**Hand-over after the visit to a school supplier**

The customer sells craft and technology sets to primary and lower secondary schools. They want a motorized tracked tank that pupils build themselves, as a first lesson in gearing. It should read as a tank, with a turret and a gun, and the gearing must stay in view.

What they need:
- 20,000 kits a year. It is a cheap product, and price decides the order.
- It runs straight ahead at one speed, with an on/off switch. Steering isn't asked for.
- 30 to 60 mm/s on a desk. It climbs a 10 degree ramp and stays there when switched off.
- 3 V from AA cells, which the schools stock; 0.3 W, and 15 hours of running per set. Cells are changed on the finished tank, but only with a tool.
- The finished tank fits a tray compartment of 210 x 125 x 80 mm and weighs at most 200 g with cells.
- At least 3 mm of ground clearance, for table mats.
- A thumb pressing the motor toward the chassis with 25 N mustn't jam the drive. When the tank drops on its tracks, the battery pack sees a jolt of 40 N and must stay on.
- A knocked gun may bend but mustn't snap.
- It must join the construction sets the schools own: holes on a 5 mm pitch, M2 screws, 2 mm axles.
- Pupils of ten and up build it with hand tools. A teacher with a bench can do a few steps. Dry indoor use.

Our shops and suppliers are the usual ones for teaching toys: printing and die cutting, woodwork, turning, die casting, injection and blow moulding, presswork, wire work, sewing, packing, and catalogue houses for motors, electrics, fasteners and rubber goods.

---

Positions: X runs across, Y rearward from the drive axle, Z from the line of the end axles toward the road wheels. In use the road wheels are underneath, so the turret is on the −Z side.

**1. What the ramp and the desk ask of the drive**

At 179 g, a 10 degree ramp takes 0.179 × 9.81 × sin 10° = 0.30 N. The bands' outside runs at 13 mm radius, so that is 4.0 mN·m at the axle. I allow 3.5 mN·m for flexing bands and bearings, an estimate, and need 7.5 mN·m.

A 300-size 3 V motor gives 0.39 mN·m rated, 1.5 stalled and 3,550 rpm free. With the band's middle at 12.25 mm radius, 30 to 60 mm/s means a ratio between about 76 and 152.

**2. An open deck on two rails**

A closed moulded hull would hide the gears. I use a 100 x 75 x 2.5 mm deck full of 2.1 mm holes and two 150 mm angle rails with holes every 5 mm. The rails' webs carry the drive axle, countershaft and rear axle in 2.2 mm holes, so one row of mould pins sets the gear distance. Both sides use the same rail, turned round.

One motor drives both tracks through a solid axle. Two would allow steering, which nobody asks for, and add 22 g and a second gear train.

**3. Rubber bands for tracks**

Link track with an 8 mm pitch would need about 42 links a side on this 340 mm path, 84 pieces to clip together. A bought 1.5 mm square belt, 300 mm long, stretches about 13% over four pulleys. It sits in a 1.0 mm deep groove and stands 0.5 mm proud, so rubber meets the floor.

The two bands slip at about 23 mN·m (estimate), half the 43 mN·m that a stalled motor gives, so a blocked tank spares its gears.

**4. Two gear stages**

A worm straight on to a 50-tooth axle gear is simplest. At 50:1 the tank does 91 mm/s, too fast. With 34% worm efficiency it has 0.39 × 50 × 0.34 = 6.6 mN·m, which leaves 0.24 N of pull: too little for the ramp.

So the worm drives a 20-tooth wheel, and a 10-tooth pinion in one piece with it drives the 50-tooth gear: 100:1. At 29% overall the axle gets 0.39 × 100 × 0.29 = 11.3 mN·m against 7.5 needed. The worm's lead angle is 5.7 degrees, below the friction angle of some 11 degrees that the 34% implies, so it should hold the tank on the ramp.

Worm and axle gear are acetal and the cluster between them is nylon, so unlike plastics rub. The worm passes 1.0 mm from the axle gear's face. A sleeve beside the near pulley limits the axle's float toward the worm to 0.2 mm.

**5. The motor is the turret**

Standing upright on top, the can looks like a turret and costs no extra piece. The axle gear reaches 12.9 mm from its axle, so the motor's plate sits 8.5 mm clear of the deck, leaving 3.1 mm to the gear.

A thumb pushes 17.6 mm ahead of the deck's edge. Screws only 5 mm behind that edge would share 25 × 17.6 / 5 = 88 N. The mount's foot therefore runs back to a second pair of screws, 40 mm behind the edge, where the pull is 11 N. Two pegs in the deck's holes place the worm, so pupils adjust nothing.

On the mount alone, the drive could still bind. At an estimated 0.1 mm per newton the motor would move 2.5 of its 3.1 mm and, as it tilts, swing the worm about 1 mm toward its wheel. With every peg and screw at the wrong end of its hole, only 0.12 mm of play is left there, or 0.05 mm once the motor's pilot shifts 0.075 mm in its hole. So a steel bridge, 7 mm wide and 2 mm thick, stands on the rails' front ends and carries the front of the motor's plate, 26.5 mm ahead of the deck's edge. It takes 25 × 17.6 / 26.5 = 17 N and sags 0.14 mm; the rails give some 0.2 mm (estimate). The worm meets its wheel 7.5 mm below the deck's top, so it swings 0.34 × 7.5 / 26.5 = 0.10 mm. A thumb over the bridge puts all 25 N on it and makes that 0.14 mm. The bridge passes 1.2 mm above the axle gear, which stays in view below it.

**6. A gun that clears the turret**

The gun is a 2 mm steel rod pressed through two lugs behind the motor. At 13.5 degrees it passes 0.7 mm above the can's edge; at 12 degrees it would hit it. About 4 N at the muzzle bends the soft rod. A plastic cap covers its end.

**7. Cells between the road wheels**

On top, a 20 mm high battery box would block the gun. Below, a bought two-cell holder, 68.5 mm long, fits between road axles 75 mm apart and keeps the weight low. Steel brackets carry those axles 10 mm below the end axles.

Foam tape holds the holder's lid to the deck. The box hooks into the lid and one screw locks it. A driver reaches that screw from above, through a window in the motor mount and a 5.5 mm hole in the deck.

The holder comes with switch and leads. A knot inside takes a pull off the solder. The leads pass the front road axle to two sleeved splices at the motor. There is no fuse; the estimated stall current is 0.26 A. A short in the leads would draw several amperes; its heat must be tested, and a fuse added if it's too much.

**8. Stopping the wheels sideways**

The shafts are wire without shoulders. The rail's flange edge, 0.3 mm from their flat faces, stops the end pulleys; at the near drive pulley the sleeve acts first. The road pulleys' rims end 0.7 mm short of that flange, so two pads on each rail meet them. Small collars locate the countershaft.

**How each piece is made, at 20,000 kits**

- Deck, rails and motor mount: ABS, moulded. Each rail needs one slide for its bearing holes.
- Pulleys, axle gear and worm: acetal, moulded; two slides form the pulley's groove, and the worm's cavity splits along its axis.
- Cluster gear: nylon, moulded. Collars and sleeve: HDPE, moulded.
- Gun mount and muzzle cap: PP, moulded. The slanted gun bore is drilled in a jig.
- Axle brackets: 0.8 mm steel, stamped, with holes, slot and outline in one stroke so that both road axles sit at one height.
- Motor bridge: 2 mm steel, stamped, then bent. Its height is held to +0.2/−0 mm: a high one only lifts the plate a little, a low one would leave a gap.
- Two pressing blocks for each kit: 30 x 30 mm beech, sawn 40 mm long and drilled in one end.
- Five shafts, 2 x 110 mm, and the gun rod: nickelled C45 wire, straightened and cut. Knurls grip the gears' round bores; pulleys, collars and cap have hexagonal bores for plain wire.
- Foam pad: die-cut.
- Bought: motor, battery holder, belts, cells, screws, locking nuts.

**Order of assembly**

1. Press the worm on the motor; screw the motor to its mount.
2. Peg the mount into the deck, add the gun mount, fit four M2 x 10 screws.
3. Screw two brackets to each rail, and the far rail to the deck.
4. On the bench, press each gear on to its shaft against a depth stop. Slide in the countershaft, then the drive shaft.
5. Slide the near rail over both shafts and screw it down. Slide the bridge under the motor's plate from the front and screw its feet to the rails.
6. Add collars, idler shafts and sleeve; press on eight pulleys against shims, between the two wooden blocks.
7. Load and close the battery holder, and tape it on.
8. Solder the splices, check the direction, shrink the sleeves.
9. Stretch on the bands; press in the gun and add its cap.

For new cells, undo the one screw, tip the box's front and slide it off its hooks.

**Check against the brief**

- Speed: met by calculation, about 42 mm/s on the level. The motor's ratings need confirming on samples.
- Straight ahead: one axle drives both bands; drift from unequal belts is to be tested.
- Ramp: met by calculation, 0.6 N of pull against 0.30 N. That the worm holds it, at 5.7 against some 11 degrees, is to be tested.
- 3 V, 0.3 W: met, at 0.1 A.
- 15 hours: takes 1.5 Ah from each cell; to be tested, speed included, as it falls to 30 mm/s at about 1.1 V a cell.
- Size: met, 186 x 110 x 72 mm with the gun, in 210 x 125 x 80.
- Mass: met by calculation, 179 of 200 g with the bridge; to be weighed.
- Ground clearance: met at the switch knob, 4.4 mm against 3. The leads leave about 4 mm but have no clip and could sag; to be tested, and a clip added if they do.
- Thumb, 25 N: missed in the worst case. On the bridge the worm swings 0.10 to 0.14 mm toward its wheel, and has 0.05 mm. The motor's pilot hole must be tighter and the worm stand farther from its wheel, with the mesh worked out again; then to be tested. The bridge costs one more pressing.
- Battery jolt, 40 N: to be tested. The tape's stress is only about 0.03 MPa, allowing for the deck's holes. If the whole tank stops as hard as its 46 g of cells, each road wheel takes 39 N. That gives 39 × 10.8 / 0.785 = 537 MPa in the axle, at or above its yield, so a hard drop may bend one. This stays open: the road axles need harder wire or a shorter overhang before release.
- Gun: bends rather than snaps by choice of soft wire; to be tested.
- Cells behind a tool: met.
- Gearing in view: met; it lies ahead of the deck.
- 5 mm pitch, M2, 2 mm axles: met.
- Dry indoor use: met; shafts, brackets and bridge are nickelled.
- Built by pupils: to be tested. Pressing on the worm and gears and soldering two joints are the teacher's few steps. A pulley's estimated grip of 60 mN·m at 1 mm radius means that pupils push each one on with some 60 N. The wire's end comes 4 mm through and can pierce a hand, so each kit holds two drilled wooden blocks, one to push with and one for the shaft's far end; they add a little to the price. The first has a hole 4 mm deep, so that the wire's end meets its bottom when the pulley is in place. A shim alone can't stop the first pulley on a shaft, as the tank slides along with it. The other's is 3 mm deep, so that the wire rests on its bottom and the far pulley isn't pushed along.
- Price: not costed; as it decides the order, this must be done before release.

The model that follows is the tank alone; the two blocks lie beside it in the box.

design.py (build123d, millimetres) builds the pieces and their assembly, and ends with product, the parts list, where each made piece names the folder of its shop programs. Its other words: bodies: what moves as one, the first standing still; joins: how the copies of a body hold; joints: a tree, each at 0 in the pose drawn; holds_by: the pair that keeps a setting, or hand, or load; stops: copies that meet at the end of a range; couples: gears, screws, belts and cables; rolls: how it runs on the floor; cables: drawn only; order: each copy with the way it comes from, and how far; show: about six seconds of the product at work; along: threaded on before the wire is fixed; in_place: wound, tied or threaded where it sits; yearly: how many are made in a year; spec: the ratings, loads, sizes and flows of such a product; turn: leaves its place by turning; drives: what moves each axis. Part 1 of 2:

FILE: design.py
"""Tracked toy tank from a school kit: one motor, a worm and a spur stage, two rubber bands over eight pulleys.

The tank is laid out in its own frame: X across, Y rearward from the drive axle, Z from the line of the end axles
toward the road wheels."""
from math import acos, asin, atan2, cos, degrees, hypot, pi, radians, sin, tan

from build123d import *


GRID = 5
DRAFT = 0.5
PLAY = 0.1
SHAFT_D, SHAFT_L, SHAFT_CHAMFER = 2, 110, 0.4
RUN_D, LEAD_IN = 2.2, 0.3
PRESS_D, PRESS_AF = 1.95, 1.9  # a round bore grips a knurl, a hexagonal one plain wire
BOLT_D = 2.2  # clearance for M2
END_FLOAT = 0.3
INSIDE_R = 0.4

# Axles
COUNTER_Y = 3 * GRID
REAR_Y = 26 * GRID
ROAD_INSET, ROAD_Z = 5.5 * GRID, 10
ROAD_YS = (ROAD_INSET, REAR_Y - ROAD_INSET)
AXLES = ((0, 0), (ROAD_YS[0], ROAD_Z), (ROAD_YS[1], ROAD_Z), (REAR_Y, 0))
MID_Y = REAR_Y / 2

# Rails
RAIL_L, RAIL_W, RAIL_H, RAIL_T = 150, 11, 10, 1.8
RAIL_X = 35.5
RAIL_HOLES = RAIL_L // GRID - 1
FLANGE_HOLE_X = 8.5 * GRID
RAIL_BOLT_YS = (8 * GRID, 17 * GRID)
THRUST_PAD_L, THRUST_PAD_H = 8, 2.2
WEB_X = RAIL_X + RAIL_T
DECK_Z = -RAIL_H / 2

# Base
BASE_W, BASE_L, BASE_T, BASE_R = 100, 75, 2.5, 1.5
BASE_Y = 12.5 * GRID
BASE_HOLE_D = 2.1
WINDOW_W, WINDOW_L, WINDOW_X, WINDOW_Y = 10, 5, 27.5, -28
ACCESS_D = 5.5  # for the battery holder's screw
UNDER_Z = DECK_Z - BASE_T

# Axle brackets
BRACKET_T = 0.8
EAR_PITCH, EAR_R = 3 * GRID, 2.5
ARM_W, ARM_R, ARM_FILLET = 10, 2.6, 1.5
SLOT_RISE = 1.1

# Pulleys and bands
PULLEY_D, PULLEY_W = 25, 4.2
GROOVE_D, GROOVE_ROOT_W, GROOVE_TOP_W = 23, 1.6, 2.5
PULLEY_WEB, RIM_D, PULLEY_HUB_D = 1.6, 20.4, 5
SPOKE_T, SPOKE_H = 1.1, 3.6
STUD_D, STUD_H, STUD_PITCH, STUD_HOLE_D = 4.2, 3.8, 11.6, 1.6
GATE_R, GATE_PIT_D, GATE_PIT_DEPTH = 7.5, 2.4, 0.6
PULLEY_X = RAIL_X + RAIL_W + END_FLOAT
PULLEY_TURNS = (10, 15, -50, -15)
BAND = 1.5
TRACK_X, TRACK_R = PULLEY_X + PULLEY_W / 2, GROOVE_D / 2 + BAND
SLEEVE_D, SLEEVE_L = 5, 9.3
COLLAR_D, COLLAR_L, COLLAR_X = 4.4, 3, WEB_X + 2 * PLAY

# Gears: module 0.5, 20 degrees, 100:1 in all
MODULE, PRESSURE_ANGLE, THINNING, SHIFT = 0.5, 20, 0.05, 0.25
GEAR_TEETH, PINION_TEETH, WHEEL_TEETH = 50, 10, 20
GEAR_W, GEAR_HUB_D, GEAR_HUB_L = 1.5, 5.4, 1.8
GEAR_INNER_HUB_L = 3
WHEEL_W, PINION_W = 3, 5
WORM_D, WORM_HUB_D, WORM_HUB_L = 6, 5.9, 2
WORM_L, WORM_CORE_D, WORM_CORE_L = 20, 1.8, 11.5
WORM_LEAD, WORM_PITCH_D = pi * MODULE, WORM_D - 2 * MODULE
WORM_GAP, WORM_TO_GEAR = 0.4, 1
SPUR_RATIO = GEAR_TEETH / PINION_TEETH

# Motor, 300 size
CAN_D, CAN_L, CAN_EDGE = 24.4, 12.5, 0.6
PILOT_D, PILOT_H, MOTOR_SHAFT_L = 6.45, 1, 7
REAR_BOSS_D, REAR_BOSS_H = 6.1, 0.6
MOTOR_PCD, MOTOR_THREAD, MOTOR_PITCH, MOTOR_THREAD_L = 16.5, 1.7, 0.35, 2.6
LEAD_NOTCH_W, LEAD_NOTCH_H, LEAD_NOTCH_DEPTH, TERMINAL_PITCH = 3.4, 2.4, 1.5, 1.6
MAGNET_BORE, ARMATURE_D, ARMATURE_L = 18.6, 18, 3
WORM_BORE_L = MOTOR_SHAFT_L - PILOT_H - WORM_GAP  # the shaft bottoms in it
MOTOR_X = 0.5 * GRID
MOTOR_Y = COUNTER_Y - (WHEEL_TEETH * MODULE + WORM_PITCH_D) / 2 - PLAY
GEAR_X = MOTOR_X + WORM_D / 2 + WORM_TO_GEAR
CLUSTER_X = MOTOR_X - WHEEL_W / 2
KNURL_XS = (GEAR_X - GEAR_INNER_HUB_L + LEAD_IN, CLUSTER_X + WHEEL_W + PINION_W - LEAD_IN)

# Motor mount
MOUNT_W, MOUNT_T, MOUNT_DROP = 24.8, 2.2, 8.5
PILOT_HOLE_D, MOTOR_HOLE_D = 6.6, 1.9
WALL_W, WALL_LEAN, WALL_LIP_H = 40, 3, 2
MOUNT_BOLT_PITCH, MOUNT_BOLT_Y = 2 * GRID, 6 * GRID
MOUNT_BOLT_XS = (MOTOR_X - MOUNT_BOLT_PITCH / 2, MOTOR_X + MOUNT_BOLT_PITCH / 2)
PEG_D, PEG_H, PEG_PITCH = 2, 2.2, 6 * GRID
MOUNT_RIB_T, MOUNT_RIB_PITCH, GUSSET_L = 1.6, 19, 11
FOOT_WINDOW_W, FOOT_WINDOW_L, FOOT_WINDOW_Y, FOOT_WINDOW_R = 15, 18, 45, 2
MOTOR_Z = UNDER_Z - MOUNT_DROP - MOUNT_T
FOOT_Z = UNDER_Z - MOUNT_T
WALL_Y = BASE_Y - BASE_L / 2 - 2 * PLAY
WORM_Z = MOTOR_Z + PILOT_H + WORM_GAP

# Motor bridge, on the rails' first holes
MOTOR_BRIDGE_W, MOTOR_BRIDGE_T, MOTOR_BRIDGE_R = 7, 2, 1
MOTOR_BRIDGE_Y = -GRID
MOTOR_BRIDGE_RISE = DECK_Z - MOTOR_Z - MOUNT_T

# Gun
GUN_X, GUN_ANGLE, GUN_L = 3.5, 13.5, 115
GUN_Y, GUN_DROP, GUN_TAIL = 13 * GRID, 11.8, 7
GUN_BOLT_X = 4.5 * GRID
BAR_W, BAR_T = 12, 2.5
LUG_PITCH, LUG_T, LUG_ROOT_W, LUG_TIP_W, LUG_EYE = 8, 2.8, 12, 5.5, 3.2
LUG_WEB_T, LUG_WEB_H = 1.6, 8.3
CAP_L, CAP_D, CAP_BORE_L = 10, 3.9, 7
CAP_COLLAR_D, CAP_COLLAR_L = 5.2, 2.2
CAP_NOSE_D, CAP_NOSE_L, MUZZLE_D, CAP_EDGE = 3, 1.5, 1.2, 0.25

# Battery holder, bought complete, in its own frame: origin in the middle of the lid's outside, the switch at -Y
BOX_L, BOX_W, BOX_H, BOX_R = 68.5, 35, 20, 3
BOX_EDGE, LID_EDGE, BOX_DRAFT = 2.5, 1.2, 1
SEAM_Z, LIP_Z, LID_WALL, ROOF_T = 4.5, 2.2, 1.1, 1.4
ROOM_L, ROOM_W, ROOM_R = 63.6, 30.2, 1
ROOF_Z = BOX_H - ROOF_T
BARB_W, BARB_H, BARB_OUT, BARB_PITCH, SLIT_W = 5, 1.1, 0.3, 16, 0.8
HOOK_OUT = 0.9
NAIL_NOTCH_W, NAIL_NOTCH_H = 5, 1
SCOOP_W, SCOOP_L, SCOOP_DEPTH = 11, 9, 0.5
WIRE_HOLE_D, WIRE_HOLE_X, WIRE_HOLE_Z = 3.2, 12.4, 15.6
PAD_W, PAD_L, PAD_T = 30, 65, 1
BOX_Y = 66.6
CELL_D, CELL_L, PIP_D, PIP_L = 14.3, 50.3, 5.1, 1.2  # IEC LR6 (AA)
CELL_X, CELL_Z, BAY_H = 7.8, 11.3, 14.8  # the thickest cell is 14.5
RIB_T, DIVIDER_H, PARTITION_T = 1.2, 5, 1.3
CRADLE_W, CRADLE_PITCH = 24, 30
CONTACT_T, CONTACT_W, CONTACT_R, CONTACT_LAP = 0.4, 11, 1, 1
CONTACT_Z = 6.3
TANG_W, TANG_L, TANG_RISE, TANG_Z = 2, 4, 7, 15
DIMPLE_D, DIMPLE_H = 2.5, 0.6
TAG_W, TAG_X, TAG_L, TAG_DROP, TAG_HOLE_D = 2.4, 3.2, 4, 1.2, 1
SPRING_D, SPRING_WIRE, SPRING_L = 4.6, 0.4, 4.2  # 8 long when free, it presses with 4.5 N
BRIDGE_Y = ROOM_L / 2 - CONTACT_T
CONTACT_Y = BRIDGE_Y - DIMPLE_H - CELL_L - SPRING_L
PARTITION_Y = CONTACT_Y - CONTACT_T - PARTITION_T
SWITCH_L, SWITCH_W, SWITCH_H, SWITCH_X = 11.5, 5.5, 5, -4.5
SWITCH_Y = (PARTITION_Y - ROOM_L / 2) / 2
KNOB, KNOB_H, SWITCH_TRAVEL = 3, 4, 3
PIN_T, PIN_W, PIN_L = 0.5, 1.2, 3
NEST_H = 2
COVER_T, COVER_Z = 1.2, 4.8
POST_T, POST_W, POST_PITCH, POST_Y = 1.2, 2.2, 9.8, 1.4
BOSS_D, BOSS_X, BOSS_Y, BOSS_PILOT_D = 4.4, 7, -26.6, 1.7
HEAD_PIT_D, HEAD_PIT_DEPTH = 4.6, 2

# Screws and nuts
SHORT_BOLT, LONG_BOLT, MOTOR_SCREW, COVER_SCREW = 8, 10, 4, 9.5
NUT_AF, NUT_H, NUT_RING_D, NUT_RING_H = 4, 1.6, 3.7, 0.6

BOTTOM = (Align.CENTER, Align.CENTER, Align.MIN)
TOP = (Align.CENTER, Align.CENTER, Align.MAX)
FROM_EDGE = (Align.CENTER, Align.MIN)


def polar(radius, angle):
    return radius * cos(angle), radius * sin(angle)


def downward(z):
    """A plane at height z that looks down and keeps Y."""
    return Plane((0, 0, z), x_dir=(-1, 0, 0), z_dir=(0, 0, -1))


def gear_outline(teeth, shift=0.0):
    """Involute teeth, the first on +X."""
    alpha = radians(PRESSURE_ANGLE)
    pitch_r = MODULE * teeth / 2
    base_r, tip_r, root_r = pitch_r * cos(alpha), pitch_r + MODULE * (1 + shift), pitch_r - MODULE * (1.25 - shift)
    thickness = MODULE * (pi / 2 + 2 * shift * tan(alpha)) - THINNING
    start_r = max(base_r, root_r)
    flank = []
    for step in range(5):
        radius = start_r + (tip_r - start_r) * step / 4
        roll = acos(base_r / radius)
        flank.append((radius, thickness / (2 * pitch_r) + tan(alpha) - alpha - tan(roll) + roll))
    foot, tip, pitch = flank[0][1], flank[-1][1], 2 * pi / teeth
    with BuildLine() as tooth:
        for side in (-1, 1):
            Spline([polar(radius, side * half) for radius, half in flank])
            if root_r < base_r:
                Line(polar(root_r, side * foot), polar(base_r, side * foot))
        ThreePointArc(polar(tip_r, -tip), polar(tip_r, 0), polar(tip_r, tip))
        ThreePointArc(polar(root_r, foot), polar(root_r, pitch / 2), polar(root_r, pitch - foot))
    return Face(Wire([edge.rotate(Axis.Z, 360 * k / teeth) for k in range(teeth) for edge in tooth.edges()]))


def press_bore(length, through=True, knurled=False):
    """The bore that grips a 2 mm shaft, from z = 0, with its lead-ins.

    For plain wire it is a hexagon: its six flats are crush ribs that yield into the corners, so the hub isn't overstrained.
    """
    r, mouth = (PRESS_D if knurled else PRESS_AF - PLAY) / 2, SHAFT_D / 2 + LEAD_IN / 2
    far = [(r, length - LEAD_IN), (mouth, length)] if through else [(r, length)]
    with BuildPart() as bore:
        with BuildSketch(Plane.XZ):
            Polygon((0, 0), (mouth, 0), (r, LEAD_IN), *far, (0, length), align=None)
        revolve(axis=Axis.Z)
        if not knurled:
            with BuildSketch():
                RegularPolygon(PRESS_AF / 2, 6, major_radius=False)
            extrude(amount=length)
    return bore.part


def make_base():
    """Two 5 mm grids of holes, the one between the other, two windows at the front, and a way in to the battery holder's screw."""
    columns, rows = BASE_W // GRID, BASE_L // GRID
    windows = [(side * WINDOW_X, WINDOW_Y) for side in (-1, 1)]
    access = Vector(BOSS_X, BOX_Y + BOSS_Y - BASE_Y)
    grid = [*GridLocations(GRID, GRID, columns, rows - 1), *GridLocations(GRID, GRID, columns - 1, rows)]
    margin = BASE_HOLE_D - PLAY * 2
    holes = [at for at in grid if (at.position - access).length > ACCESS_D / 2 + BASE_T
             and all(abs(at.position.X - x) > WINDOW_W / 2 + margin or abs(at.position.Y - y) > WINDOW_L / 2 + margin for x, y in windows)]
    with BuildSketch() as plate:
        RectangleRounded(BASE_W, BASE_L, BASE_R)
        with Locations(windows):
            RectangleRounded(WINDOW_W, WINDOW_L, BASE_R / 3, mode=Mode.SUBTRACT)
        with Locations(access):
            Circle(ACCESS_D / 2, mode=Mode.SUBTRACT)
    face = plate.face()
    perforated = Face(face.outer_wire(), [*face.inner_wires(), *[at * Wire.make_circle(BASE_HOLE_D / 2) for at in holes]])
    with BuildPart() as base:
        extrude(perforated, amount=BASE_T, dir=(0, 0, 1), clean=False)
    return base.part


def make_rail():
    """An angle with a row of holes in each leg; those of the web are the axles' bearings.

    The flange's edge stops the end pulleys sideways, and two pads on it stop the road pulleys by their rims.
    """
    slope = tan(radians(DRAFT))
    root, crest = RAIL_T + (RAIL_H / 2 - RAIL_T) * slope, RAIL_T - RAIL_H / 2 * slope
    with BuildPart() as rail:
        with BuildSketch(Plane.XZ):
            Polygon((0, 0), (RAIL_W, 0), (RAIL_W, RAIL_T), (root, RAIL_T), (crest, RAIL_H), (0, RAIL_H), align=None)
        extrude(amount=RAIL_L / 2, both=True)
        with BuildSketch(Plane.YZ):
            with Locations((0, RAIL_H / 2)), GridLocations(GRID, 0, RAIL_HOLES, 1):
                Circle(RUN_D / 2)
        extrude(amount=root, mode=Mode.SUBTRACT)
        with BuildSketch():
            with Locations((FLANGE_HOLE_X - RAIL_X, 0)), GridLocations(0, GRID, 1, RAIL_HOLES):
                Circle(BOLT_D / 2)
        extrude(amount=RAIL_T, mode=Mode.SUBTRACT)
        with BuildSketch(Plane.XY.offset(RAIL_T)):
            with Locations([(RAIL_W - RAIL_T / 2, y - MID_Y) for y in ROAD_YS]):
                Rectangle(RAIL_T, THRUST_PAD_L)
        extrude(amount=THRUST_PAD_H, taper=DRAFT)
    return rail.part


def make_axle_bracket():
    """A flat T: four holes on the rail's grid, and a slot for the road axle in its arm."""
    top = ROAD_Z + SLOT_RISE
    lean = acos(ARM_R / hypot(ARM_W / 2, top - EAR_R)) - atan2(top - EAR_R, ARM_W / 2)
    x, y = polar(ARM_R, lean)
    with BuildPart() as bracket:
        with BuildSketch() as outline:
            with BuildLine():
                for side in (-1, 1):
                    ear = side * EAR_PITCH / 2
                    ThreePointArc((ear, -EAR_R), (ear + side * EAR_R, 0), (ear, EAR_R))
                    Polyline((ear, EAR_R), (side * ARM_W / 2, EAR_R), (side * x, top + y))
                ThreePointArc((x, top + y), (0, top + ARM_R), (-x, top + y))
                Line((-EAR_PITCH / 2, -EAR_R), (EAR_PITCH / 2, -EAR_R))
            make_face()
            fillet(outline.vertices().filter_by(lambda v: abs(abs(v.X) - ARM_W / 2) < PLAY), ARM_FILLET)
            with GridLocations(GRID, 0, 4, 1):
                Circle(BOLT_D / 2, mode=Mode.SUBTRACT)
            with Locations((0, ROAD_Z + SLOT_RISE / 2)):
                SlotCenterToCenter(SLOT_RISE, RUN_D, rotation=90, mode=Mode.SUBTRACT)
        extrude(amount=BRACKET_T)
    return bracket.part


def rod(length):
    with BuildPart() as bar:
        Cylinder(SHAFT_D / 2, length, align=BOTTOM)
        chamfer(bar.edges().filter_by(GeomType.CIRCLE), SHAFT_CHAMFER)
    return bar.part


def make_drive_shaft():
    """Knurled only under the axle gear. The plain ends hold each pulley with some 60 mN m, and a band slips at 12."""
    return rod(SHAFT_L)


def make_idler_shaft():
    return rod(SHAFT_L)


def make_countershaft():
    """The same piece as the drive shaft; its knurl lies under the cluster gear."""
    return rod(SHAFT_L)


def make_gun_rod():
    """Knurled in the mount's lugs.

     It is left soft: about 4 N on the muzzle bends it, and it doesn't snap."""
    return rod(GUN_L)


def make_pulley():
    """Its flat inner side is the thrust face, with the gate sunk in a pit; the outer side is cored out round a hub, two spokes and two studs."""
    r, root, middle = PULLEY_D / 2, GROOVE_D / 2, PULLEY_W / 2
    slope = (PULLEY_W - PULLEY_WEB) * tan(radians(4 * DRAFT))
    with BuildPart() as pulley:
        with BuildSketch(Plane.XZ) as section:
            Polygon((0, 0), (r, 0), (r, middle - GROOVE_TOP_W / 2), (root, middle - GROOVE_ROOT_W / 2),
                    (root, middle + GROOVE_ROOT_W / 2), (r, middle + GROOVE_TOP_W / 2), (r, PULLEY_W),
                    (RIM_D / 2 + slope, PULLEY_W), (RIM_D / 2, PULLEY_WEB), (PULLEY_HUB_D / 2, PULLEY_WEB),
                    (PULLEY_HUB_D / 2 - slope, PULLEY_W), (0, PULLEY_W), align=None)
            fillet(section.vertices().filter_by(lambda v: abs(v.Y - PULLEY_WEB) < PLAY), INSIDE_R)
        revolve(axis=Axis.Z)
        with BuildSketch(Plane.XY.offset(PULLEY_WEB)):
            Rectangle(SPOKE_T, RIM_D + SPOKE_T / 2)
        extrude(amount=SPOKE_H - PULLEY_WEB, taper=2 * DRAFT)
        with BuildSketch(Plane.XY.offset(PULLEY_WEB)):
            with GridLocations(STUD_PITCH, 0, 2, 1):
                Circle(STUD_D / 2)
        extrude(amount=STUD_H - PULLEY_WEB)
        with Locations((0, 0, STUD_H)), GridLocations(STUD_PITCH, 0, 2, 1):
            Hole(STUD_HOLE_D / 2, STUD_H - PULLEY_WEB)
        with Locations((0, GATE_R)):
            Cone(GATE_PIT_D / 2, GATE_PIT_D / 2 - LEAD_IN, GATE_PIT_DEPTH, align=BOTTOM, mode=Mode.SUBTRACT)
        add(press_bore(PULLEY_W), mode=Mode.SUBTRACT)
    return pulley.part


def make_track_band():
    """A square rubber belt, as it lies stretched over the four pulleys of a side."""
    with BuildPart() as band:
        with BuildSketch() as loop:
            Polygon(*AXLES[::-1], align=None)
            offset(amount=GROOVE_D / 2)
            inside = loop.sketch_local
            offset(amount=BAND)
            add(inside, mode=Mode.SUBTRACT)
        extrude(amount=BAND / 2, both=True)
    return band.part


def make_spacer_sleeve():
    with BuildPart() as sleeve:
        with BuildSketch():
            Circle(SLEEVE_D / 2)
        extrude(amount=SLEEVE_L, taper=DRAFT)
        Cylinder(RUN_D / 2, SLEEVE_L, align=BOTTOM, mode=Mode.SUBTRACT)
    return sleeve.part


def make_collar():
    with BuildPart() as collar:
        with BuildSketch():
            Circle(COLLAR_D / 2)
        extrude(amount=COLLAR_L, taper=2 * DRAFT)
        add(press_bore(COLLAR_L), mode=Mode.SUBTRACT)
    return collar.part


def make_axle_gear():
    """A hub on each side keeps it square on its shaft."""
    with BuildPart() as gear:
        extrude(gear_outline(GEAR_TEETH, -SHIFT), amount=GEAR_W, dir=(0, 0, 1))
        with BuildSketch(Plane.XY.offset(GEAR_W)):
            Circle(GEAR_HUB_D / 2)
        extrude(amount=GEAR_HUB_L, taper=4 * DRAFT)
        with BuildSketch(downward(0)):
            Circle(GEAR_HUB_D / 2)
        extrude(amount=GEAR_INNER_HUB_L, taper=4 * DRAFT)
        with Locations((0, 0, -GEAR_INNER_HUB_L)):
            add(press_bore(GEAR_INNER_HUB_L + GEAR_W + GEAR_HUB_L, knurled=True), mode=Mode.SUBTRACT)
    return gear.part


def make_cluster_gear():
    """The worm's wheel and the pinion in one."""
    with BuildPart() as gear:
        extrude(gear_outline(WHEEL_TEETH), amount=WHEEL_W, dir=(0, 0, 1))
        extrude(gear_outline(PINION_TEETH, SHIFT), amount=WHEEL_W + PINION_W, dir=(0, 0, 1))
        add(press_bore(WHEEL_W + PINION_W, knurled=True), mode=Mode.SUBTRACT)
    return gear.part


def make_worm():
    """One start, right-handed; the groove crosses +X at z = 0 and at every lead above."""
    pitch_r, slope = WORM_PITCH_D / 2, tan(radians(PRESSURE_ANGLE))
    half = (WORM_LEAD / 2 + THINNING) / 2
    depths = (-1.25 * MODULE, 1.25 * MODULE)
    with BuildPart() as groove:
        with BuildSketch(Plane.XZ):
            Polygon(*[(pitch_r + d, -half - d * slope) for d in depths], *[(pitch_r + d, half + d * slope) for d in depths[::-1]], align=None)
        sweep(path=Edge.make_helix(WORM_LEAD, WORM_LEAD, pitch_r), is_frenet=True)
    with BuildPart() as worm:
        with Locations((0, 0, WORM_HUB_L)):
            Cylinder(WORM_D / 2, WORM_L - WORM_HUB_L, align=BOTTOM, rotation=(0, 0, 45))
        for turn in range(int(WORM_L / WORM_LEAD) + 1):
            with Locations((0, 0, turn * WORM_LEAD)):
                add(groove.part, mode=Mode.SUBTRACT)
        Cylinder(WORM_HUB_D / 2, WORM_HUB_L, align=BOTTOM)
        add(press_bore(WORM_BORE_L, through=False), mode=Mode.SUBTRACT)
        with BuildSketch(downward(WORM_L)):
            Circle(WORM_CORE_D / 2)
        extrude(amount=WORM_CORE_L, taper=DRAFT, mode=Mode.SUBTRACT)
    return worm.part


def make_motor():
    """Can, ring magnet, bushes and end plate of the bought motor; its face is z = 0."""
    end_plate = 1.5
    with BuildPart() as can:
        Cylinder(CAN_D / 2, CAN_L, align=TOP)
        fillet(can.edges().sort_by(Axis.Z)[-1], CAN_EDGE)
        Cylinder(PILOT_D / 2, PILOT_H, align=BOTTOM)
        Cylinder(REAR_BOSS_D / 2, CAN_L + REAR_BOSS_H, align=TOP)
        with Locations((0, 0, -MOTOR_THREAD_L - CAN_EDGE)):
            Cylinder(MAGNET_BORE / 2, CAN_L - MOTOR_THREAD_L - CAN_EDGE - end_plate, align=TOP, mode=Mode.SUBTRACT)
        with Locations((0, 0, PILOT_H)):
            Hole((SHAFT_D + PLAY / 2) / 2, PILOT_H + CAN_L)
        with PolarLocations(MOTOR_PCD / 2, 6):
            Hole(MOTOR_THREAD / 2, MOTOR_THREAD_L)
        with Locations((CAN_D / 2, 0, -CAN_L)):
            Box(2 * LEAD_NOTCH_DEPTH, LEAD_NOTCH_W, LEAD_NOTCH_H, align=BOTTOM, mode=Mode.SUBTRACT)
        with Locations((CAN_D / 2 - LEAD_NOTCH_DEPTH, 0, LEAD_NOTCH_H / 2 - CAN_L)), GridLocations(0, TERMINAL_PITCH, 1, 2):
            Box(LEAD_NOTCH_DEPTH, PIN_T, PIN_W)
        with Locations((0, 0, -CAN_L)), PolarLocations(CAN_D / 2, 3, start_angle=60):
            Box(CAN_EDGE * 2, LEAD_NOTCH_W, CAN_EDGE, align=BOTTOM, mode=Mode.SUBTRACT)
    return can.part


def make_motor_rotor():
    """Shaft, three wound poles and commutator of the bought motor."""
    shoe, coil_w, coil_l, commutator_d, pole_gap = 1, 4.6, 5, 4, 2
    front, middle, rear = -3.3, -6.2, -10.9
    with BuildPart() as rotor:
        with Locations((0, 0, MOTOR_SHAFT_L)):
            Cylinder(SHAFT_D / 2, MOTOR_SHAFT_L + CAN_L - PLAY, align=TOP)
        chamfer(rotor.edges().sort_by(Axis.Z)[-1], LEAD_IN)
        with Locations((0, 0, front)):
            Cylinder(commutator_d / 2, front - rear, align=TOP)
        with BuildSketch(Plane.XY.offset(middle)):
            Circle(ARMATURE_D / 2)
            Circle(ARMATURE_D / 2 - shoe, mode=Mode.SUBTRACT)
            with PolarLocations(ARMATURE_D / 2, 3, start_angle=60):
                Rectangle(4 * shoe, pole_gap, mode=Mode.SUBTRACT)
        extrude(amount=ARMATURE_L / 2, both=True)
        with Locations((0, 0, middle)), PolarLocations(ARMATURE_D / 4, 3):
            Box(ARMATURE_D / 2 - shoe, coil_w, coil_l)
    return rotor.part


def make_motor_mount():
    """A Z: the motor's plate, a cross wall whose lip stands before the base's edge, and a ribbed foot under the base.

    Two pegs in the base's grid set the worm within 0.15 sideways and 0.05 toward its wheel, so nothing is adjusted.
    With all play taken up, the worm keeps half its depth of mesh and stays 0.3 off the axle gear."""
    top, wall_y, tail_y = UNDER_Z - MOTOR_Z, WALL_Y - MOTOR_Y, GUN_Y - MOTOR_Y
    lean, slope = tan(radians(WALL_LEAN)), tan(radians(2 * DRAFT))
    heel_y, half = wall_y - top * lean, WALL_W / 2 - top * slope
    with BuildPart() as mount:
        with BuildSketch():
            Rectangle(MOUNT_W, heel_y, align=FROM_EDGE)
            Circle(MOUNT_W / 2)
        extrude(amount=MOUNT_T)
        fillet(mount.edges().group_by(Axis.Z)[-1].filter_by(lambda e: e.center().Y < heel_y - PLAY), INSIDE_R)
        with BuildSketch(Plane((0, heel_y - MOUNT_T / 2, 0))):
            Rectangle(WALL_W, MOUNT_T)
        with BuildSketch(Plane((0, wall_y - MOUNT_T / 2, top))):
            Rectangle(2 * half, MOUNT_T)
        loft()
        with BuildSketch(Plane((0, wall_y - MOUNT_T / 2, top))):
            Rectangle(2 * half, MOUNT_T)
        extrude(amount=WALL_LIP_H, taper=2 * DRAFT)

        # The foot with its window over the battery holder's screw, the pegs, and two ribs in line with two gussets
        left, right = [side * (GUN_BOLT_X + BAR_W / 2) - MOTOR_X for side in (-1, 1)]
        toe_y, front, rear = wall_y - MOUNT_T * lean, tail_y - BAR_W / 2, tail_y + BAR_W / 2
        with BuildSketch(Plane.XY.offset(top - MOUNT_T)) as foot:
            Polygon((-half, toe_y), (half, toe_y), (right, front), (right, rear), (left, rear), (left, front), align=None)
            fillet(foot.vertices().group_by(Axis.Y)[-1], BAR_W / 2)
            with Locations((0, FOOT_WINDOW_Y - MOTOR_Y)):
                RectangleRounded(FOOT_WINDOW_W, FOOT_WINDOW_L, FOOT_WINDOW_R, mode=Mode.SUBTRACT)
            with Locations([(x - MOTOR_X, MOUNT_BOLT_Y - MOTOR_Y) for x in MOUNT_BOLT_XS] + [(side * GUN_BOLT_X - MOTOR_X, tail_y) for side in (-1, 1)]):
                Circle(BOLT_D / 2, mode=Mode.SUBTRACT)
        extrude(amount=MOUNT_T)
        with Locations((0, MOUNT_BOLT_Y - MOTOR_Y, top)), GridLocations(PEG_PITCH, 0, 2, 1):
            Cylinder(PEG_D / 2, PEG_H, align=BOTTOM)
        chamfer(mount.edges().group_by(Axis.Z)[-1], LEAD_IN)
        thin = MOUNT_RIB_T - 2 * MOUNT_DROP * slope
        for x in (-MOUNT_RIB_PITCH / 2, MOUNT_RIB_PITCH / 2):
            with BuildSketch(Plane((x, toe_y - PLAY, top - MOUNT_T))):
                Rectangle(MOUNT_RIB_T, front - toe_y, align=FROM_EDGE)
            with BuildSketch(Plane((x, heel_y - PLAY, 0))):
                Rectangle(thin, GUSSET_L, align=FROM_EDGE)
            loft()
            with BuildSketch(Plane((x, heel_y - MOUNT_T / 2 - GUSSET_L, MOUNT_T))):
                Rectangle(MOUNT_RIB_T, GUSSET_L, align=FROM_EDGE)
            with BuildSketch(Plane((x, wall_y - MOUNT_T - PLAY, top))):
                Rectangle(thin, MOUNT_T / 2, align=FROM_EDGE)
            loft()

        with BuildSketch():
            Circle(PILOT_HOLE_D / 2)
            with GridLocations(MOTOR_PCD, 0, 2, 1):
                Circle(MOTOR_HOLE_D / 2)
        extrude(amount=MOUNT_T, mode=Mode.SUBTRACT)
    return mount.part


def make_motor_bridge():
    """A bent steel strap. Its feet stand on the rails at z = 0, and its crossbar carries the front of the motor's plate.

    Under a thumb's 25 N it sags 0.14, so the worm keeps clear of the bottom of its wheel's teeth."""
    t, rise = MOTOR_BRIDGE_T, MOTOR_BRIDGE_RISE
    inner, end, bend = RAIL_X - t, FLANGE_HOLE_X + MOTOR_BRIDGE_W / 2, MOTOR_BRIDGE_R + t
    with BuildPart() as bridge:
        with BuildSketch(Plane.XZ) as section:
            Polygon((end, 0), (inner, 0), (inner, t - rise), (-inner, t - rise), (-inner, 0), (-end, 0),
                    (-end, -t), (-RAIL_X, -t), (-RAIL_X, -rise), (RAIL_X, -rise), (RAIL_X, -t), (end, -t), align=None)
            for side in (-1, 1):
                for x, z, radius in ((inner, 0, bend), (RAIL_X, -rise, bend), (RAIL_X, -t, MOTOR_BRIDGE_R), (inner, t - rise, MOTOR_BRIDGE_R)):
                    fillet(section.vertices().sort_by_distance((side * x, z, 0))[0], radius)
        extrude(amount=MOTOR_BRIDGE_W / 2, both=True)
        ends = bridge.edges().filter_by(Axis.Z).group_by(Axis.X)
        fillet([*ends[0], *ends[-1]], BASE_R)
        with BuildSketch():
            with GridLocations(2 * FLANGE_HOLE_X, 0, 2, 1):
                Circle(BOLT_D / 2)
        extrude(amount=-t, mode=Mode.SUBTRACT)
    return bridge.part


def gun_mount_blank():
    """A bar under the motor mount's foot, with two lugs."""
    with BuildPart() as mount:
        with BuildSketch():
            SlotCenterToCenter(2 * GUN_BOLT_X, BAR_W)
            with GridLocations(2 * GUN_BOLT_X, 0, 2, 1):
                Circle(BOLT_D / 2, mode=Mode.SUBTRACT)
        extrude(amount=-BAR_T)
        for y in (-LUG_PITCH / 2, LUG_PITCH / 2):
            height = GUN_DROP - y * tan(radians(GUN_ANGLE)) + LUG_EYE
            with BuildSketch(Plane((GUN_X, y, -BAR_T))):
                Rectangle(LUG_ROOT_W, LUG_T)
            with BuildSketch(Plane((GUN_X, y, -height))):
                Rectangle(LUG_TIP_W, LUG_T - 2 * (height - BAR_T) * tan(radians(2 * DRAFT)))
            loft()
        with BuildSketch(Plane((GUN_X, 0, -BAR_T), x_dir=(1, 0, 0), z_dir=(0, 0, -1))):
            Rectangle(LUG_WEB_T, LUG_PITCH)
        extrude(amount=LUG_WEB_H - BAR_T, taper=2 * DRAFT)
    return mount.part


def make_gun_mount():
    """The gun rod is pressed through both lugs."""
    with BuildPart() as mount:
        add(gun_mount_blank())
        with Locations(Location((GUN_X, 0, -GUN_DROP), (90 + GUN_ANGLE, 0, 0))):
            Cylinder(PRESS_D / 2, 2 * BAR_W, mode=Mode.SUBTRACT)
    return mount.part


def make_muzzle_cap():
    slope = tan(radians(2 * DRAFT))
    nose = CAP_L - CAP_NOSE_L
    with BuildPart() as cap:
        with BuildSketch(Plane.XZ) as section:
            Polygon((0, 0), (CAP_COLLAR_D / 2, 0), (CAP_COLLAR_D / 2 - CAP_COLLAR_L * slope, CAP_COLLAR_L), (CAP_D / 2, CAP_COLLAR_L),
                    (CAP_D / 2 - (nose - CAP_COLLAR_L) * slope, nose), (CAP_NOSE_D / 2, nose), (CAP_NOSE_D / 2 - CAP_NOSE_L * slope, CAP_L),
                    (MUZZLE_D / 2, CAP_L), (MUZZLE_D / 2, nose), (0, nose), align=None)
            for corner in ((CAP_COLLAR_D / 2, CAP_COLLAR_L), (CAP_D / 2, CAP_COLLAR_L), (CAP_D / 2, nose), (CAP_NOSE_D / 2, CAP_L)):
                fillet(section.vertices().sort_by_distance((*corner, 0))[0], CAP_EDGE)
        revolve(axis=Axis.Z)
        add(press_bore(CAP_BORE_L, through=False), mode=Mode.SUBTRACT)
    return cap.part


def make_battery_box():
    """The bought holder's body, open toward its lid: a bay for two AA cells with slots for the contacts, and a room for the switch."""
    lip = LID_WALL + PLAY
    plate_edge = CELL_X + CONTACT_W / 2
    with BuildPart() as box:
        with BuildSketch(Plane.XY.offset(SEAM_Z)):
            RectangleRounded(BOX_W, BOX_L, BOX_R)
        extrude(amount=BOX_H - SEAM_Z, taper=BOX_DRAFT)
        fillet(box.faces().sort_by(Axis.Z)[-1].edges(), BOX_EDGE)
        with BuildSketch(Plane.XY.offset(LIP_Z)):
            RectangleRounded(BOX_W - 2 * lip, BOX_L - 2 * lip, BOX_R - lip)
        extrude(amount=SEAM_Z - LIP_Z)
        grow = (ROOF_Z - LIP_Z) * tan(radians(DRAFT))
        with BuildSketch(Plane.XY.offset(LIP_Z)):
            RectangleRounded(ROOM_W + 2 * grow, ROOM_L + 2 * grow, ROOM_R + grow)
        extrude(amount=ROOF_Z - LIP_Z, taper=DRAFT, mode=Mode.SUBTRACT)

        # Partition and the jaws that hold the contacts
        span = ROOM_W + LID_WALL
        with BuildSketch(downward(ROOF_Z)):
            with Locations((0, PARTITION_Y)):
                Rectangle(span, 2 * PARTITION_T + CONTACT_T, align=FROM_EDGE)
            with Locations((0, BRIDGE_Y - PARTITION_T)):
                Rectangle(span, PARTITION_T + CONTACT_T + LID_WALL / 2, align=FROM_EDGE)
            with Locations((0, CONTACT_Y - CONTACT_T)), GridLocations(2 * CELL_X, 0, 2, 1):
                Rectangle(CONTACT_W + 2 * PLAY, CONTACT_T + PLAY, align=FROM_EDGE, mode=Mode.SUBTRACT)
                Rectangle(CONTACT_W - 2 * CONTACT_LAP, 2 * PARTITION_T, align=FROM_EDGE, mode=Mode.SUBTRACT)
            with Locations((0, BRIDGE_Y - PLAY)):
                Rectangle(2 * (plate_edge + PLAY), PARTITION_T, align=FROM_EDGE, mode=Mode.SUBTRACT)
                Rectangle(2 * (plate_edge - CONTACT_LAP), 3 * PARTITION_T, mode=Mode.SUBTRACT)
        extrude(amount=ROOF_Z - CONTACT_Z, taper=DRAFT)
        with BuildSketch(downward(ROOF_Z)):
            with Locations((0, CONTACT_Y)):
                Rectangle(RIB_T, CELL_L + SPRING_L - 2 * RIB_T, align=FROM_EDGE)
        extrude(amount=DIVIDER_H, taper=DRAFT)

        # Nest of the switch, the slot and scoop of its knob, and the boss for the lid's screw
        with Locations((SWITCH_X, SWITCH_Y, ROOF_Z)):
            Box(SWITCH_L + 2 * RIB_T, PARTITION_Y + ROOM_L / 2 + RIB_T, NEST_H, align=TOP)
            Box(SWITCH_L + 2 * PLAY, SWITCH_W + 2 * PLAY, NEST_H, align=TOP, mode=Mode.SUBTRACT)
            Box(KNOB + SWITCH_TRAVEL + 6 * PLAY, KNOB + 6 * PLAY, ROOF_T, align=BOTTOM, mode=Mode.SUBTRACT)
        with BuildSketch(Plane((SWITCH_X, -BOX_L / 2, BOX_H - SCOOP_DEPTH))):
            RectangleRounded(SCOOP_W, 2 * SCOOP_L, ROOM_R)
        extrude(amount=SCOOP_DEPTH, mode=Mode.SUBTRACT)
        with BuildSketch(downward(ROOF_Z)):
            with Locations((-BOSS_X, BOSS_Y)):
                Circle(BOSS_D / 2 + PLAY)
        extrude(amount=ROOF_Z - COVER_Z, taper=DRAFT)
        with BuildSketch(Plane((BOSS_X, BOSS_Y, COVER_Z))):
            Circle(BOSS_PILOT_D / 2)
        extrude(amount=ROOF_Z - COVER_Z - NEST_H, taper=DRAFT, mode=Mode.SUBTRACT)

        # Front: two slit tabs whose barbs click into the lid, and the hole for the leads
        y = BOX_L / 2 - lip
        sides = [Plane.YZ.offset(side * BARB_PITCH / 2) for side in (-1, 1)]
        with BuildSketch(*sides):
            Polygon((-y, LIP_Z), (-y - BARB_OUT, LIP_Z + BARB_H - 2 * BARB_OUT), (-y - BARB_OUT, LIP_Z + BARB_H - BARB_OUT), (-y, LIP_Z + BARB_H), align=None)
        extrude(amount=BARB_W / 2, both=True)
        with Locations((0, -y, LIP_Z)), GridLocations(BARB_PITCH, 0, 2, 1), GridLocations(BARB_W + 2 * SLIT_W, 0, 2, 1):
            Box(SLIT_W, 2 * lip, SEAM_Z - LIP_Z, align=BOTTOM, mode=Mode.SUBTRACT)
        with Locations(Location((WIRE_HOLE_X, (WIRE_HOLE_Z - SEAM_Z) * tan(radians(BOX_DRAFT)) - BOX_L / 2, WIRE_HOLE_Z), (90, 0, 0))):
            CounterSinkHole(WIRE_HOLE_D / 2, WIRE_HOLE_D / 2 + LEAD_IN, (BOX_L - ROOM_L) / 2, counter_sink_angle=90)

        # Rear: two square hooks, and the window for the bridge contact's tang
        with Locations((0, y, LIP_Z)), GridLocations(BARB_PITCH, 0, 2, 1):
            Box(BARB_W, HOOK_OUT, BARB_H, align=(*FROM_EDGE, Align.MIN))
        with Locations((0, y, TANG_Z)):
            Box(TANG_W + 4 * PLAY, BOX_L - ROOM_L, TANG_L + 2 * PLAY, mode=Mode.SUBTRACT)
    return box.part


def make_battery_lid():
    """The bought holder's lid, a shallow tray. The box hooks into its rear windows, swings down, and is locked by a screw.

    A jolt of 40 N on the cells puts 20 N on the screw and 10 N (23 MPa) on the strap over each hook. With the screw out,
    a fingernail in the notch lifts the front by 3 degrees, and the box slides forward off its hooks without a jerk on the leads.
    """
    with BuildPart() as lid:
        with BuildSketch(downward(SEAM_Z)):
            RectangleRounded(BOX_W, BOX_L, BOX_R)
        extrude(amount=SEAM_Z, taper=DRAFT)
        fillet(lid.faces().sort_by(Axis.Z)[0].edges(), LID_EDGE)
        with BuildSketch(downward(SEAM_Z)):
            RectangleRounded(BOX_W - 2 * LID_WALL, BOX_L - 2 * LID_WALL, BOX_R - LID_WALL)
        extrude(amount=SEAM_Z - ROOF_T, taper=DRAFT, mode=Mode.SUBTRACT)
        fillet(lid.edges().filter_by_position(Axis.Z, ROOF_T - PLAY / 2, ROOF_T + PLAY / 2), INSIDE_R)
        with Locations((0, 0, LIP_Z + BARB_H / 2)), GridLocations(BARB_PITCH, BOX_L, 2, 2):
            Box(BARB_W + 6 * PLAY, 3 * LID_WALL, BARB_H + 2 * PLAY, mode=Mode.SUBTRACT)
        with Locations((0, -BOX_L / 2, SEAM_Z)):
            Box(NAIL_NOTCH_W, 3 * LID_WALL, NAIL_NOTCH_H, align=TOP, mode=Mode.SUBTRACT)

        # The screw's sunk seat, which bears on the switch cover
        with Locations((BOSS_X, BOSS_Y)):
            Cylinder(HEAD_PIT_D / 2 + LID_WALL, COVER_Z - COVER_T, align=BOTTOM)
        with Locations(Location((BOSS_X, BOSS_Y, 0), (180, 0, 0))):
            CounterBoreHole(BOLT_D / 2 + PLAY, HEAD_PIT_D / 2, HEAD_PIT_DEPTH)

        # Two ribs keep the cells in their bay, a third takes a push on the switch's knob
        with BuildSketch(Plane.XY.offset(ROOF_T)):
            with Locations((0, (BRIDGE_Y + CONTACT_Y) / 2)), GridLocations(0, CRADLE_PITCH, 1, 2):
                Rectangle(CRADLE_W, RIB_T)
        extrude(amount=ROOF_Z - BAY_H - ROOF_T, taper=2 * DRAFT)
        with BuildSketch(Plane((SWITCH_X, SWITCH_Y + POST_Y, ROOF_T))):
            Rectangle(SWITCH_L, RIB_T)
        extrude(amount=COVER_Z - COVER_T - 2 * PLAY - ROOF_T, taper=2 * DRAFT)
    return lid.part


def make_switch_cover():
    """Part of the bought holder. It shuts the switch room and keeps the end contacts in their slots; its two posts hold the switch in its nest."""
    with BuildPart() as cover:
        with BuildSketch(Plane.XY.offset(COVER_Z - COVER_T)):
            with Locations((0, -ROOM_L / 2)):
                RectangleRounded(ROOM_W, ROOM_L / 2 + CONTACT_Y, ROOM_R, align=FROM_EDGE)
            with Locations((BOSS_X, BOSS_Y)):
                Circle(BOLT_D / 2 + PLAY, mode=Mode.SUBTRACT)
        extrude(amount=COVER_T)
        with BuildSketch(Plane.XY.offset(COVER_Z)):
            with Locations((SWITCH_X, SWITCH_Y + POST_Y)), GridLocations(POST_PITCH, 0, 2, 1):
                Rectangle(POST_T, POST_W)
        extrude(amount=ROOF_Z - SWITCH_H - COVER_Z, taper=DRAFT)
    return cover.part


def contact_plate(width, dimples):
    """A contact, flat, with its face at z = 0 and the cells' axes on y = 0. A dimple meets a pip or centres a spring."""
    with BuildPart() as plate:
        with BuildSketch():
            with Locations((0, CONTACT_Z - CELL_Z)):
                RectangleRounded(width, ROOF_Z - CONTACT_Z, CONTACT_R, align=FROM_EDGE)
        extrude(amount=-CONTACT_T)
        for z, mode in ((0, Mode.ADD), (-CONTACT_T, Mode.SUBTRACT)):
            with Locations([(x, 0, z) for x in dimples]):
                Cone(DIMPLE_D / 2 + DIMPLE_H, DIMPLE_D / 2, DIMPLE_H, align=BOTTOM, mode=mode)
    return plate.part


def make_bridge_contact():
    """Joins the two cells at the rear. It bows between its slots until the tang on its back snaps into the box's wall."""
    with BuildPart() as contact:
        add(contact_plate(2 * CELL_X + CONTACT_W, (-CELL_X, CELL_X)))
        for rise, mode in ((0, Mode.SUBTRACT), (TANG_RISE, Mode.ADD)):
            with Locations(Location((0, TANG_Z - CELL_Z + TANG_L / 2, -CONTACT_T / 2), (rise, 0, 0))):
                Box(TANG_W, TANG_L, CONTACT_T, align=(Align.CENTER, Align.MAX, Align.CENTER), mode=mode)
    return contact.part


def make_end_contact():
    """With a solder tag that is bent back, under the partition, into the switch room."""
    edge = CONTACT_Z - CELL_Z
    heel = edge - TAG_DROP
    with BuildPart() as contact:
        add(contact_plate(CONTACT_W, (0,)))
        with BuildSketch(Plane.YZ.offset(-TAG_X)) as tag:
            Polygon((edge, 0), (heel, 0), (heel, -TAG_L), (heel + CONTACT_T, -TAG_L), (heel + CONTACT_T, -CONTACT_T), (edge, -CONTACT_T), align=None)
            for corner, radius in (((heel, 0), 2 * CONTACT_T), ((heel + CONTACT_T, -CONTACT_T), CONTACT_T)):
                fillet(tag.vertices().sort_by_distance((*corner, 0))[0], radius)
        extrude(amount=TAG_W / 2, both=True)
        with Locations((-TAG_X, heel, TAG_W / 2 - TAG_L)):
            Cylinder(TAG_HOLE_D / 2, 4 * CONTACT_T, rotation=(90, 0, 0), mode=Mode.SUBTRACT)
    return contact.part


def make_contact_spring():
    with BuildPart() as spring:
        Cylinder(SPRING_D / 2, SPRING_L, align=BOTTOM)
        Cylinder(SPRING_D / 2 - SPRING_WIRE, SPRING_L, align=BOTTOM, mode=Mode.SUBTRACT)
    return spring.part


def make_switch():
    """Case and three pins of the bought slide switch; its top is z = 0."""
    with BuildPart() as case:
        Box(SWITCH_L, SWITCH_W, SWITCH_H, align=TOP)
        Box(KNOB + SWITCH_TRAVEL, KNOB + PLAY, SWITCH_H / 2, align=TOP, mode=Mode.SUBTRACT)
        with Locations((0, 0, -CONTACT_T)):
            Box(2 * KNOB + SWITCH_TRAVEL + PLAY, KNOB + RIB_T + PLAY, SWITCH_H / 2 - CONTACT_T, align=TOP, mode=Mode.SUBTRACT)
        with Locations((0, 0, -SWITCH_H)), GridLocations(SWITCH_TRAVEL, 0, 3, 1):
            Box(PIN_T, PIN_W, PIN_L, align=TOP)
    return case.part


def make_switch_slider():
    with BuildPart() as slider:
        with Locations((0, 0, -SWITCH_H / 2)):
            Box(2 * KNOB, KNOB + RIB_T, SWITCH_H / 2 - CONTACT_T, align=BOTTOM)
            Box(KNOB, KNOB, SWITCH_H / 2 + KNOB_H, align=BOTTOM)
    return slider.part


def make_foam_pad():
    with BuildPart() as pad:
        with BuildSketch():
            RectangleRounded(PAD_W, PAD_L, 2 * PAD_T)
            with Locations((BOSS_X, BOSS_Y)):
                Circle(ACCESS_D / 2, mode=Mode.SUBTRACT)
        extrude(amount=PAD_T)
    return pad.part


def make_cell():
    with BuildPart() as cell:
        Cylinder(CELL_D / 2, CELL_L - PIP_L, align=BOTTOM)
        chamfer(cell.edges().filter_by(GeomType.CIRCLE), 0.4)
        Cylinder(PIP_D / 2, CELL_L, align=BOTTOM)
    return cell.part


def pan_screw(d, length, head_d, head_h):
    """A pan head with a cross recess; it bears at z = 0."""
    with BuildPart() as screw:
        Cylinder(head_d / 2, head_h, align=BOTTOM)
        fillet(screw.edges().sort_by(Axis.Z)[-1], head_h / 2)
        Cylinder(d / 2, length, align=TOP)
        chamfer(screw.edges().sort_by(Axis.Z)[0], d / 8)
        with Locations((0, 0, head_h)):
            for turn in (0, 90):
                Box(head_d / 2, d / 4, head_h / 2, align=TOP, rotation=(0, 0, turn), mode=Mode.SUBTRACT)
    return screw.part


def make_frame_screw():
    return pan_screw(2, SHORT_BOLT, 4, 1.6)


def make_mount_screw():
    return pan_screw(2, LONG_BOLT, 4, 1.6)


def make_motor_screw():
    return pan_screw(MOTOR_THREAD, MOTOR_SCREW, 3, 1.1)


def make_cover_screw():
    return pan_screw(2.2, COVER_SCREW, 4.2, 1.8)


def make_nut():
    """With a nylon ring, as the motor shakes it and the plastic under it settles."""
    with BuildPart() as nut:
        with BuildSketch():
            RegularPolygon(NUT_AF / 2, 6, major_radius=False)
        extrude(amount=NUT_H)
        Cylinder(NUT_RING_D / 2, NUT_H + NUT_RING_H, align=BOTTOM)
        Hole(1)
    return nut.part


def across(x, y, z, side=1, turn=0):
    """A place whose z points across the tank, to +X or -X, and whose x, before it is turned, to the rear."""
    return Plane((x, y, z), x_dir=(0, cos(radians(turn)), sin(radians(turn))), z_dir=(side, 0, 0)).location


def lengthwise(x, y, z, way=1):
    """A place in the battery box whose z points along the cells, and whose y to the roof."""
    return BOX * Plane((x, y, z), x_dir=(-way, 0, 0), z_dir=(0, way, 0)).location

BOX = Location((0, BOX_Y, DECK_Z + PAD_T))
MOTOR = Location((MOTOR_X, MOTOR_Y, MOTOR_Z))
GUN = Location((GUN_X, GUN_Y, FOOT_Z - GUN_DROP), (90 + GUN_ANGLE, 0, 0))
CAP = GUN * Location((0, 0, GUN_L - GUN_TAIL - CAP_BORE_L))
WORM_TURN = 90 + 360 * WORM_Z / WORM_LEAD  # a groove faces the wheel's first tooth

CHIN = (CAP * Location((0, -CAP_COLLAR_D / 2, CAP_COLLAR_L))).position
TILT = atan2(-CHIN.Z, REAR_Y - CHIN.Y) - asin(TRACK_R / hypot(CHIN.Z, REAR_Y - CHIN.Y))
POSE = Location((0, 0, TRACK_R + REAR_Y * sin(TILT)), (-degrees(TILT), 0, 0))

SIDES = (1, -1)
BRACKET_BOLTS = [(side, y + ear * EAR_PITCH / 2) for side in SIDES for y in ROAD_YS for ear in (-1, 1)]
RAIL_BOLTS = [(side * FLANGE_HOLE_X, y) for side in SIDES for y in RAIL_BOLT_YS]
FLANGE_Z = DECK_Z + RAIL_T
HEAD_DOWN = (180, 0, 0)
TAG_Y, TAG_Z = CONTACT_Y - TAG_L + TAG_W / 2, CONTACT_Z - TAG_DROP + CONTACT_T

if __name__ == "__main__":
    rail, bracket, idler, pulley, band, collar = make_rail(), make_axle_bracket(), make_idler_shaft(), make_pulley(), make_track_band(), make_collar()
    frame_screw, mount_screw, motor_screw, nut = make_frame_screw(), make_mount_screw(), make_motor_screw(), make_nut()
    end_contact, spring, cell = make_end_contact(), make_contact_spring(), make_cell()
    assembly = Compound(children=[
        POSE * Location((0, BASE_Y, UNDER_Z)) * make_base(),  # Base-1
        *[POSE * Location((side * RAIL_X, MID_Y, DECK_Z), (0, 0, 90 - 90 * side)) * rail for side in SIDES],  # Rail
        *[POSE * across(side * (WEB_X + BRACKET_T / 2) - BRACKET_T / 2, y, 0) * bracket for side in SIDES for y in ROAD_YS],  # Axle bracket
        *[POSE * Location((x, y, FLANGE_Z)) * frame_screw for x, y in RAIL_BOLTS],  # Frame screw
        *[POSE * Location((x, y, UNDER_Z), HEAD_DOWN) * nut for x, y in RAIL_BOLTS],  # Nut
        *[POSE * across(side * (WEB_X + BRACKET_T), y, 0, side) * frame_screw for side, y in BRACKET_BOLTS],  # Frame screw
        *[POSE * across(side * RAIL_X, y, 0, -side) * nut for side, y in BRACKET_BOLTS],  # Nut
        POSE * Location((0, GUN_Y, FOOT_Z)) * make_gun_mount(),  # Gun mount-1
        *[POSE * Location((side * GUN_BOLT_X, GUN_Y, DECK_Z)) * nut for side in SIDES],  # Nut
        POSE * GUN * Location((0, 0, -GUN_TAIL)) * make_gun_rod(),  # Gun rod-1
        POSE * CAP * make_muzzle_cap(),  # Muzzle cap-1
        POSE * MOTOR * make_motor_mount(),  # Motor mount-1
        *[POSE * Location((x, MOUNT_BOLT_Y, FOOT_Z), HEAD_DOWN) * mount_screw for x in MOUNT_BOLT_XS],  # Mount screw
        *[POSE * Location((side * GUN_BOLT_X, GUN_Y, FOOT_Z - BAR_T), HEAD_DOWN) * mount_screw for side in SIDES],  # Mount screw
        *[POSE * Location((x, MOUNT_BOLT_Y, DECK_Z)) * nut for x in MOUNT_BOLT_XS],  # Nut
        POSE * MOTOR * make_motor(),  # Motor-1
        POSE * MOTOR * make_motor_rotor(),  # Motor rotor-1
        *[POSE * MOTOR * Location((side * MOTOR_PCD / 2, 0, MOUNT_T)) * motor_screw for side in SIDES],  # Motor screw
        POSE * Location((0, MOTOR_BRIDGE_Y, DECK_Z)) * make_motor_bridge(),  # Motor bridge-1
        *[POSE * Location((side * FLANGE_HOLE_X, MOTOR_BRIDGE_Y, FLANGE_Z)) * frame_screw for side in SIDES],  # Frame screw
        *[POSE * Location((side * FLANGE_HOLE_X, MOTOR_BRIDGE_Y, DECK_Z - MOTOR_BRIDGE_T), HEAD_DOWN) * nut for side in SIDES],  # Nut
        POSE * Location((MOTOR_X, MOTOR_Y, WORM_Z), (0, 0, WORM_TURN)) * make_worm(),  # Worm-1
        POSE * across(-SHAFT_L / 2, 0, 0) * make_drive_shaft(),  # Drive shaft-1
        *[POSE * across(-SHAFT_L / 2, y, z) * idler for y, z in AXLES[1:]],  # Idler shaft
        POSE * across(-SHAFT_L / 2, COUNTER_Y, 0) * make_countershaft(),  # Countershaft-1
        POSE * across(CLUSTER_X, COUNTER_Y, 0, turn=180) * make_cluster_gear(),  # Cluster gear-1
        POSE * across(GEAR_X, 0, 0, turn=180 / GEAR_TEETH) * make_axle_gear(),  # Axle gear-1
        *[POSE * across(side * COLLAR_X, COUNTER_Y, 0, side) * collar for side in SIDES],  # Collar
        POSE * across(PULLEY_X - PLAY, 0, 0, -1) * make_spacer_sleeve(),  # Spacer sleeve-1
        *[POSE * across(side * PULLEY_X, y, z, side, turn) * pulley for side in SIDES for (y, z), turn in zip(AXLES, PULLEY_TURNS)],  # Pulley
        *[POSE * across(side * TRACK_X, 0, 0) * band for side in SIDES],  # Track band
        POSE * Location((0, BOX_Y, DECK_Z)) * make_foam_pad(),  # Foam pad-1
        POSE * BOX * make_battery_lid(),  # Battery lid-1
        POSE * BOX * make_battery_box(),  # Battery box-1
        POSE * BOX * make_switch_cover(),  # Switch cover-1
        POSE * BOX * Location((BOSS_X, BOSS_Y, HEAD_PIT_DEPTH), HEAD_DOWN) * make_cover_screw(),  # Cover screw-1
        POSE * BOX * Location((SWITCH_X, SWITCH_Y, ROOF_Z)) * make_switch(),  # Switch-1
        POSE * BOX * Location((SWITCH_X - SWITCH_TRAVEL / 2, SWITCH_Y, ROOF_Z)) * make_switch_slider(),  # Switch slider-1
        *[POSE * lengthwise(side * CELL_X, CONTACT_Y, CELL_Z) * end_contact for side in SIDES],  # End contact
        POSE * lengthwise(0, BRIDGE_Y, CELL_Z, -1) * make_bridge_contact(),  # Bridge contact-1
        POSE * lengthwise(CELL_X, BRIDGE_Y, CELL_Z, -1) * spring,  # Contact spring-1
        POSE * lengthwise(-CELL_X, CONTACT_Y, CELL_Z) * spring,  # Contact spring-2
        POSE * lengthwise(CELL_X, BRIDGE_Y - SPRING_L, CELL_Z, -1) * cell,  # Cell-1
        POSE * lengthwise(-CELL_X, CONTACT_Y + SPRING_L, CELL_Z) * cell,  # Cell-2
    ])


def point(x, y, z, frame=Location()):
    return [round(v, 4) for v in (POSE * frame * Location((x, y, z))).position]


def way(x, y, z):
    return [round(v, 6) for v in Vector(x, y, z).normalized().rotate(Axis.X, -degrees(TILT))]


def copies(name, *numbers):
    return [f"{name}-{n}" for n in numbers]


def lead(d, colour, *stations):
    """A wire through these points of the tank, each with its direction."""
    at = [Vector(s) for s in stations]
    ways = [(at[min(k + 1, len(at) - 1)] - at[max(k - 1, 0)]) for k in range(len(at))]
    return {"d": d, "finish": f"{colour} plastic", "through": [["frame", point(*p), way(*w)] for p, w in zip(at, ways)]}


def rail_steps(n, outside, inside, comes_from):
    """A rail gets its two brackets on the bench, and is then screwed to the base."""
    bolts, feet = range(4 * n + 1, 4 * n + 5), (2 * n - 1, 2 * n)
    return [{"group": f"rail {n}", "steps": [{"put": [f"Rail-{n}"]},
                                             {"put": copies("Axle bracket", *feet), "from": UP, "travel": 15},
                                             {"put": copies("Frame screw", *bolts), "from": outside, "travel": 20},
                                             {"put": copies("Nut", *bolts), "from": inside, "travel": 10}]},
            {"put": [f"@rail {n}"], "from": comes_from, "travel": 30},
            {"put": copies("Frame screw", *feet), "from": UP, "travel": 25},
            {"put": copies("Nut", *feet), "from": DOWN, "travel": 10}]


def geared_shaft_steps(shaft, gear):
    """The gear lies on an anvil, and its shaft is pressed through it on to a depth stop. Then both slide sideways into mesh."""
    return [{"group": shaft.lower(), "steps": [{"put": [f"{shaft}-1"]}, {"put": [f"{gear}-1"], "from": RIGHT, "travel": SHAFT_L / 2}]},
            {"put": [f"@{shaft.lower()}"], "from": RIGHT, "travel": SHAFT_L}]


def in_box(x, y, z):
    return tuple((BOX * Location((x, y, z))).position)


RIGHT, LEFT, UP, DOWN, AFT = way(1, 0, 0), way(-1, 0, 0), way(0, 0, 1), way(0, 0, -1), way(0, 1, 0)
ALONG_GUN = way(0, -cos(radians(GUN_ANGLE)), -sin(radians(GUN_ANGLE)))
AXLE_NAMES = ("drive axle", "front road axle", "rear road axle", "rear axle")
AXLE_SHAFTS = ["Drive shaft-1", *copies("Idler shaft", 1, 2, 3)]
MOTOR_NAME = "DC motor, 300 size, 3 V 0.3 W, with leads"
HOLDER_NAME = "clear 2 x AA battery holder with screwed lid, slide switch 30 V 0.5 A and leads"

# At 3 V the motor turns 3550 rpm free and gives 0.39 mN m loaded, 1.5 mN m stalled. Worm and spur stage pass 29% of it:
# the drive axle has 11 mN m, of which bands and bearings take 3.5. The tank runs 42 mm/s on the level and pulls 0.6 N;
# a slope of 10 degrees asks 0.3 N. The bands slip at about 23 mN m, half of what stalls the motor.
MOTOR_RPM, MOTOR_RATED, MOTOR_STALL = 3550, 0.00039, 0.0015
RUN_SECONDS = 5

PIN_Z = ROOF_Z - SWITCH_H - PIN_L
KNOT_D, KNOT_YS = 4.4, (-28.6, -31.4)
RED_INSIDE = [(11, -27, 9.1), (11.6, -27.3, 12.6), (12, -28.7, 14.8), (12.3, -31.3, 16.1), (12.6, -35.3, 16.5)]
BLACK_INSIDE = [(1.4, -30.1, 7.9), (4.1, -30.4, 6.5), (7, -30.3, 6.7), (9.7, -29.5, 8.6), (11.1, -29, 11.6), (12.1, -29.7, 13.8), (12.9, -32, 15), (13.2, -36.3, 15.2)]
RED_SPLICE = [(23.3, 0, 12.8), (24.7, -4, 7), (26, -8.5, 0), (28, -11.8, -8.5), (31, -10.8, -17)]  # round the front of the motor bridge
